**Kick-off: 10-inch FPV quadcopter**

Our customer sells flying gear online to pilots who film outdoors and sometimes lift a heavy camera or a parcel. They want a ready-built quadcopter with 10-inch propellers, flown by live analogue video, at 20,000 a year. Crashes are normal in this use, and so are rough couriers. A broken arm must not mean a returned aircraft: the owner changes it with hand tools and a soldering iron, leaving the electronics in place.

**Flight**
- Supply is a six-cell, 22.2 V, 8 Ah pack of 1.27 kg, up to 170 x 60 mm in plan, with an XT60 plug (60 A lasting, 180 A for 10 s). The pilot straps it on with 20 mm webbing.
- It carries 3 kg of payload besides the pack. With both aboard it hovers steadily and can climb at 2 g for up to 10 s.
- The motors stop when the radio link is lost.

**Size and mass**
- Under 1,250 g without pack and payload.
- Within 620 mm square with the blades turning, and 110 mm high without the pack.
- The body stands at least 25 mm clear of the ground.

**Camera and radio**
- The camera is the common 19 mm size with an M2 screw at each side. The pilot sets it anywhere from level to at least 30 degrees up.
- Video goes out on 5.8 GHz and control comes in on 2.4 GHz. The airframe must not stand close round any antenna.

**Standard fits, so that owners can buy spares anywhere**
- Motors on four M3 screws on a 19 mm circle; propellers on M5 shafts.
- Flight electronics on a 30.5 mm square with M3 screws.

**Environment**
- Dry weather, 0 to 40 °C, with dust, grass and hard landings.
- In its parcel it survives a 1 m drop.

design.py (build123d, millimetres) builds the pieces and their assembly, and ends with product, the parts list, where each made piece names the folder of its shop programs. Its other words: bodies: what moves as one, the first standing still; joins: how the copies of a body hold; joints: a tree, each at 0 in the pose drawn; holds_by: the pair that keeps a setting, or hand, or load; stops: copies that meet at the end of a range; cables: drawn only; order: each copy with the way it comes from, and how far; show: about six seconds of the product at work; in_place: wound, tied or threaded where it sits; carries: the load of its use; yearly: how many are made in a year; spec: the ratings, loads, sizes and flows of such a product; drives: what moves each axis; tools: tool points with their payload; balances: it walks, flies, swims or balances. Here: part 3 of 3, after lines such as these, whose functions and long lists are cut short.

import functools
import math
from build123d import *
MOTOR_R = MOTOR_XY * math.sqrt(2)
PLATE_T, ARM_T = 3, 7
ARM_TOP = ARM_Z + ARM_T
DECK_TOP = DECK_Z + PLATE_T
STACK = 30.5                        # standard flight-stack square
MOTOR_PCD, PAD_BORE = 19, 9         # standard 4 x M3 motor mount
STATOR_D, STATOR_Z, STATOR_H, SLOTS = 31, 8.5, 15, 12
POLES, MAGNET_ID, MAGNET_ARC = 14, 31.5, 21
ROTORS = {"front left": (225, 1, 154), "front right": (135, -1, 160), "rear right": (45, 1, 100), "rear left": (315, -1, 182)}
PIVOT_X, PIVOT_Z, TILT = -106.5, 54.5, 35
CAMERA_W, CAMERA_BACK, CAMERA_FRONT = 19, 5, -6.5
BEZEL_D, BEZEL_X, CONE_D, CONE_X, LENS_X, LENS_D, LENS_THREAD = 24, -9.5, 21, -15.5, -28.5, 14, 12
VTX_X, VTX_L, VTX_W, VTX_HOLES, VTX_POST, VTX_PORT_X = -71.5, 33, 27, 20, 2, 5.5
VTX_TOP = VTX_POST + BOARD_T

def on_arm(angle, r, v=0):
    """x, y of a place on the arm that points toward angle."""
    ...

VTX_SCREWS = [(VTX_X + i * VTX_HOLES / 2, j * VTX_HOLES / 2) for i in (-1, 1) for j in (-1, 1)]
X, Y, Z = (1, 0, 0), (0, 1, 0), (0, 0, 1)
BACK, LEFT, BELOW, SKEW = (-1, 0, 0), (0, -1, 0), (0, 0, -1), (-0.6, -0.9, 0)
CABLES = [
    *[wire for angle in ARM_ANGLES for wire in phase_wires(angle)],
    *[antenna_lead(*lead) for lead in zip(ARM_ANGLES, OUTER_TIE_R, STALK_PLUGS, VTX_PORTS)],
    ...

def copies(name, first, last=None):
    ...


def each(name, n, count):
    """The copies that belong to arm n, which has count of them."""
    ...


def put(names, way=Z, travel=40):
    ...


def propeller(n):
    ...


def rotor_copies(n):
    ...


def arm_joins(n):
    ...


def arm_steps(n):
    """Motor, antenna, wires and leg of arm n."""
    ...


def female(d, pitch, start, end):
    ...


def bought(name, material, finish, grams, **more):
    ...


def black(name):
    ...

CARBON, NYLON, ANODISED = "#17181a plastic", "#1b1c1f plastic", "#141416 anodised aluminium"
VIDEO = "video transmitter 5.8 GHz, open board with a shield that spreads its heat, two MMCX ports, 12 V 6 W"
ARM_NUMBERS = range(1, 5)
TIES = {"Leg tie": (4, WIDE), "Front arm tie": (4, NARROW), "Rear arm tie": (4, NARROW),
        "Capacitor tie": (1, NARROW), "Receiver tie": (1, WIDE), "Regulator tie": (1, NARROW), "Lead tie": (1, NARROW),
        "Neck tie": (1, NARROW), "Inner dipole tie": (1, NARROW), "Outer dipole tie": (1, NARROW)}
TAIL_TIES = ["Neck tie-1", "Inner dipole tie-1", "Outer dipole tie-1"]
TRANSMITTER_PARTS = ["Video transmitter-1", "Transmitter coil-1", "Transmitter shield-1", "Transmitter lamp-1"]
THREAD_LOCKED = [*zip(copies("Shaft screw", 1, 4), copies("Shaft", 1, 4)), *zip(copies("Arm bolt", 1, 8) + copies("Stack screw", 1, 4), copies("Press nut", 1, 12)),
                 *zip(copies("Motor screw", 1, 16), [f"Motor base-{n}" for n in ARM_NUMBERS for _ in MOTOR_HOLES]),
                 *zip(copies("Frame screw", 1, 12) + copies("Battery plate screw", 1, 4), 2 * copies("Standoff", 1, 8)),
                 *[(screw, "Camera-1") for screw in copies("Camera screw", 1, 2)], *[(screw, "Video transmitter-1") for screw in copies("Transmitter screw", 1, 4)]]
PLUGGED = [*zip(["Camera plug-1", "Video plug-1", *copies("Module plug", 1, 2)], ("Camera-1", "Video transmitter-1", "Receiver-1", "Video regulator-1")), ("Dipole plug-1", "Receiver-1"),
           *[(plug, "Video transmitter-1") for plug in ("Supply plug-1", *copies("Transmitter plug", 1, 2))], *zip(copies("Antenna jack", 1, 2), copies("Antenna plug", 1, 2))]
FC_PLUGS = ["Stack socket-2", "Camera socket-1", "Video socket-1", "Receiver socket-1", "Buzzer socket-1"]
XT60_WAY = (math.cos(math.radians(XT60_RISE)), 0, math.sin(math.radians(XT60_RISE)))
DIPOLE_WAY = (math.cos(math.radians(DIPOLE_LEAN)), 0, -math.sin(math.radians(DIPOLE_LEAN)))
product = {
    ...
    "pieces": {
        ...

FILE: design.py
        "Camera screw": black("ISO4762 M2x6"),
        "Boom screw": black("TAPPING 2.2x9.5"),
        "Mount screw": black("TAPPING 2.2x9.5"),
        "Transmitter screw": black("ISO4762 M2x6"),
        **{name: bought(size, "PA6", NYLON, 0.4, flexible=True) for name, (_, size) in TIES.items()},
        "Phase splice": bought("crimp butt splice for 16 AWG, tinned, in a clear insulating sleeve, 30 A, 65 A for 10 s", "copper", "stainless steel", 0.12),
        "Antenna stalk": bought("semi-rigid coaxial stalk RG405, sleeved to 3 mm, with feed collar", "copper", "black plastic", 3.2),
        "Antenna plug": bought("MMCX straight plug for RG405", "brass", "brass", 0.5),
        "Antenna jack": bought("MMCX cable jack for RG178", "brass", "brass", 0.5),
        "Transmitter plug": bought("MMCX right-angle plug for RG178, sleeved", "brass", "black plastic", 0.7),
        "Dipole plug": bought("U.FL plug", "brass", "brass", 0.05),
        "Dipole": bought("T dipole antenna 2.4 GHz", "copper", "dark grey plastic", 1),
        "Camera": bought("FPV camera, 19 mm, 1200 lines, 5 V 0.6 W", "ABS", "#26272b plastic", 8,
                         threads=[female(2, 0.4, (0, s * CAMERA_W / 2, 0), (0, s * (CAMERA_W / 2 - 4), 0)) for s in (-1, 1)] + [female(12, 0.5, (CONE_X, 0, 0), (BEZEL_X, 0, 0))]),
        "Lens": bought("lens M12 x 0.5, 2.1 mm", "aluminium", "#202024 paint", 4, threads=[{"male": True, "d": 12, "pitch": 0.5, "from": [CONE_X, 0, 0], "to": [BEZEL_X - 1, 0, 0]}]),
        "Lens glass": bought("lens M12 x 0.5, 2.1 mm", "glass", "clear", 0.2),
        "Grommet": bought("soft-mount grommet M3, for a 4 mm hole", "silicone", "black rubber", 0.1),
        "Stack socket": bought("JST SH socket and plug, 8 poles", "PA6", "white plastic", 0.3),
        "Camera socket": bought("JST SH socket and plug, 3 poles", "PA6", "white plastic", 0.15),
        "Video socket": bought("JST SH socket and plug, 5 poles", "PA6", "white plastic", 0.2),
        "Receiver socket": bought("JST SH socket and plug, 4 poles", "PA6", "white plastic", 0.2),
        "Buzzer socket": bought("JST SH socket and plug, 2 poles", "PA6", "white plastic", 0.1),
        "Camera plug": bought("JST SH plug, 3 poles", "PA6", "white plastic", 0.05),
        "Video plug": bought("JST SH plug, 5 poles", "PA6", "white plastic", 0.07),
        "Module plug": bought("JST SH plug, 4 poles", "PA6", "white plastic", 0.06),
        "Supply plug": bought("JST SH plug, 2 poles", "PA6", "white plastic", 0.04),
        "Capacitor": bought("electrolytic capacitor 1000 uF 50 V, low ESR", "aluminium", "black plastic", 5),
        "Video transmitter": bought(VIDEO, "FR4", "#1e211f plastic", 6, threads=[female(2, 0.4, (x - VTX_X, y, 0), (x - VTX_X, y, VTX_TOP)) for x, y in VTX_SCREWS]),
        "Transmitter coil": bought(VIDEO, "ferrite", "#3c3b32 paint", 2),
        "Transmitter shield": bought(VIDEO, "nickel silver", "#4b4b4c paint", 1),
        "Transmitter lamp": bought(VIDEO, "PC", "white plastic", 0.02),
        "Receiver": bought("radio receiver 2.4 GHz, sleeved, 5 V 0.5 W", "FR4", "#4a4d52 plastic", 4),
        "Video regulator": bought("step-down regulator 12 V 2 A, sleeved", "FR4", "#8a111b plastic", 4),
        "Buzzer": bought("buzzer 5 V 0.15 W", "ABS", "black plastic", 2),
        "Battery plug": bought("XT60H male plug with sheath, 60 A, 180 A for 10 s", "PA6", "#e3a81c plastic", 4),
        "Plug sheath": bought("XT60H male plug with sheath, 60 A, 180 A for 10 s", "PA6", NYLON, 1),
        "Plug strap": bought("hook-and-loop strap 10 x 250, slotted at one end", "PA6", NYLON, 1.5, flexible=True),
    },
    "bodies": {"frame": ["Main plate-1"], **{f"{name} rotor": rotor_copies(n) for n, name in zip(ARM_NUMBERS, ROTORS)}, "camera": ["Camera-1", "Lens-1", "Lens glass-1", "Camera plug-1", *copies("Camera screw", 1, 2)]},
    "joins": [
        *[join for n in ARM_NUMBERS for join in arm_joins(n)],
        *[[screw, thread, "glue"] for screw, thread in THREAD_LOCKED],      # medium thread lock, which a key undoes
        *[[nut, "Clamp plate-1", "press"] for nut in copies("Press nut", 1, 12)],
        *[[plug, socket, "press"] for plug, socket in PLUGGED],             # sprung contacts that part by hand
        *[[pad, "Heat sink-1", "glue"] for pad in copies("Thermal pad", 1, 12)],
        *[[socket, "Flight controller-1", "solder"] for socket in FC_PLUGS],
        *[[part, TRANSMITTER_PARTS[0], "solder"] for part in TRANSMITTER_PARTS[1:]],
        ["Stack socket-1", "Speed controller-1", "solder"], ["Capacitor-1", "Speed controller-1", "solder"], ["Capacitor tie-1", "Capacitor-1", "tie"],
        ["Receiver-1", "Main plate-1", "glue"], ["Buzzer-1", "Clamp plate-1", "glue"],      # double-sided tape
        ["Receiver tie-1", "Main plate-1", "tie"], ["Regulator tie-1", "Video regulator-1", "tie"], ["Regulator tie-1", "Standoff-7", "tie"],
        ["Lead tie-1", "Deck-1", "tie"],        # round a rib of the deck and both battery leads
        ["Plug strap-1", "Battery plug-1", "tie"],
        *[[tie, "Tail boom-1", "tie"] for tie in TAIL_TIES],
        ["Dipole-1", "Tail boom-1", "glue"], ["Lens glass-1", "Lens-1", "glue"],
    ],
    "joints": [
        *[{"name": name, "type": "hinge", "on": "frame", "moves": f"{name} rotor", "at": [*on_arm(angle, MOTOR_R), ARM_TOP + STATOR_Z], "axis": [0, 0, hand]} for name, (angle, hand, _) in ROTORS.items()],
        {"name": "camera tilt", "type": "hinge", "on": "frame", "moves": "camera", "at": [PIVOT_X, 0, PIVOT_Z], "axis": [0, 1, 0], "range": [0, TILT], "holds_by": ["Camera-1", "Camera mount-1"]},
    ],
    "stops": [{"joint": "camera tilt", "at": angle, "between": ["Camera-1", "Camera mount-1"]} for angle in (0, TILT)],
    # 900 rpm/V on 22.2 V: 20,000 rpm unloaded. Rated: 25 A in the phases, 17 A from the pack, 15 N of thrust. Peak: 62 A, 14,000 rpm, 35 N
    "drives": [{"joint": name, "by": [f"Stator core-{n}", each("Magnet", n, POLES)[0]], "rated": 0.26, "peak": 0.62, "speed": 120000} for n, name in zip(ARM_NUMBERS, ROTORS)],
    "tools": [{"on": "Battery plate-1", "at": [0, 0, DECK_TOP + PLATE_T], "payload_kg": 3}],
    "balances": True,
    "carries": [{"on": ["Battery plate-1"], "newtons": 42}],       # a 1.27 kg pack and 3 kg of payload
    "cables": CABLES,
    "order": [
        put("Main plate-1"), *[put(f"Arm-{n}") for n in ARM_NUMBERS],
        {"group": "clamp", "steps": [put("Clamp plate-1"), put(copies("Press nut", 1, 12))]}, put("@clamp"),
        put(copies("Arm bolt", 1, 8), BELOW), put(copies("Stack washer", 1, 4), BELOW), put(copies("Stack screw", 1, 4), BELOW), put(copies("Standoff", 1, 8)), put(copies("Frame screw", 1, 8), BELOW),
        *[step for n in ARM_NUMBERS for step in arm_steps(n)],
        {"group": "receiver", "steps": [put("Receiver-1"), put("Module plug-1", BACK)]}, put("@receiver"),
        {"group": "speed controller", "steps": [put("Speed controller-1"), put("Stack socket-1"), put(copies("Grommet", 1, 4))]}, put("@speed controller"), put("Capacitor-1"),
        {"group": "heat sink", "steps": [put("Heat sink-1"), put(copies("Thermal pad", 1, 12), BELOW)]}, put("@heat sink"),
        {"group": "flight controller", "steps": [put("Flight controller-1"), put(FC_PLUGS), put(copies("Grommet", 5, 8))]}, put("@flight controller"), put(copies("Stack nut", 1, 4)),
        put("Buzzer-1"), put(TRANSMITTER_PARTS), put(copies("Transmitter screw", 1, 4), BELOW),
        {"group": "regulator", "steps": [put("Video regulator-1"), put("Module plug-2", BACK)]}, put("@regulator", LEFT),
        put(["Video plug-1", "Supply plug-1"], X, 4), put("Transmitter plug-1", LEFT, 15), put("Transmitter plug-2", Y, 15),
        {"put": [copy for name, (count, _) in TIES.items() for copy in copies(name, 1, count) if copy not in ("Lead tie-1", *TAIL_TIES)], "in_place": "tied"},
        {"group": "nose", "steps": [put("Camera mount-1"), put("Camera-1"), put(["Lens-1", "Lens glass-1"], BACK), put("Camera plug-1", X),
                                    put("Camera wave spring-1", LEFT), put("Camera screw-1", LEFT), put("Camera wave spring-2", Y), put("Camera screw-2", Y)]}, put("@nose"), put(copies("Mount screw", 1, 2), BELOW),
        {"group": "tail", "steps": [put("Tail boom-1"), put("Dipole-1", DIPOLE_WAY, 20), *[{"put": [tie], "in_place": "tied"} for tie in TAIL_TIES]]}, put("@tail", travel=70), put(copies("Boom screw", 1, 2), BELOW), put("Dipole plug-1"),
        put(["Battery plug-1", "Plug sheath-1"], XT60_WAY),
        put("Deck-1"), put(copies("Frame screw", 9, 12)), {"put": ["Lead tie-1", "Plug strap-1"], "in_place": "tied"}, put("Battery plate-1"), put(copies("Battery plate screw", 1, 4)),
        put([propeller(n) for n in ARM_NUMBERS]), put(copies("Propeller nut", 1, 4)),      # each propeller is first balanced on a mandrel
    ],
    "show": [
        {"move": {"camera tilt": 25}, "seconds": 1},
        {"move": {name: 360 for name in ROTORS}, "seconds": 1.5},
        {"move": {name: 2520 for name in ROTORS}, "seconds": 3, "steady": True},
        {"move": {"camera tilt": 0, **{name: 2880 for name in ROTORS}}, "seconds": 1},
    ],
    "spec": {"grams": 1070, "volts": 22.2, "mates": [["Clamp plate-1", f"holes {STACK}"], ["Arm-1", f"PCD {MOTOR_PCD}"]],
             # full thrust of one rotor; pack and payload in a climb at 2 g
             "loads": [{"on": "Motor base-1", "newtons": 40, "way": [0, 0, 1]}, {"on": "Battery plate-1", "newtons": 84, "way": [0, 0, -1]}]},
}
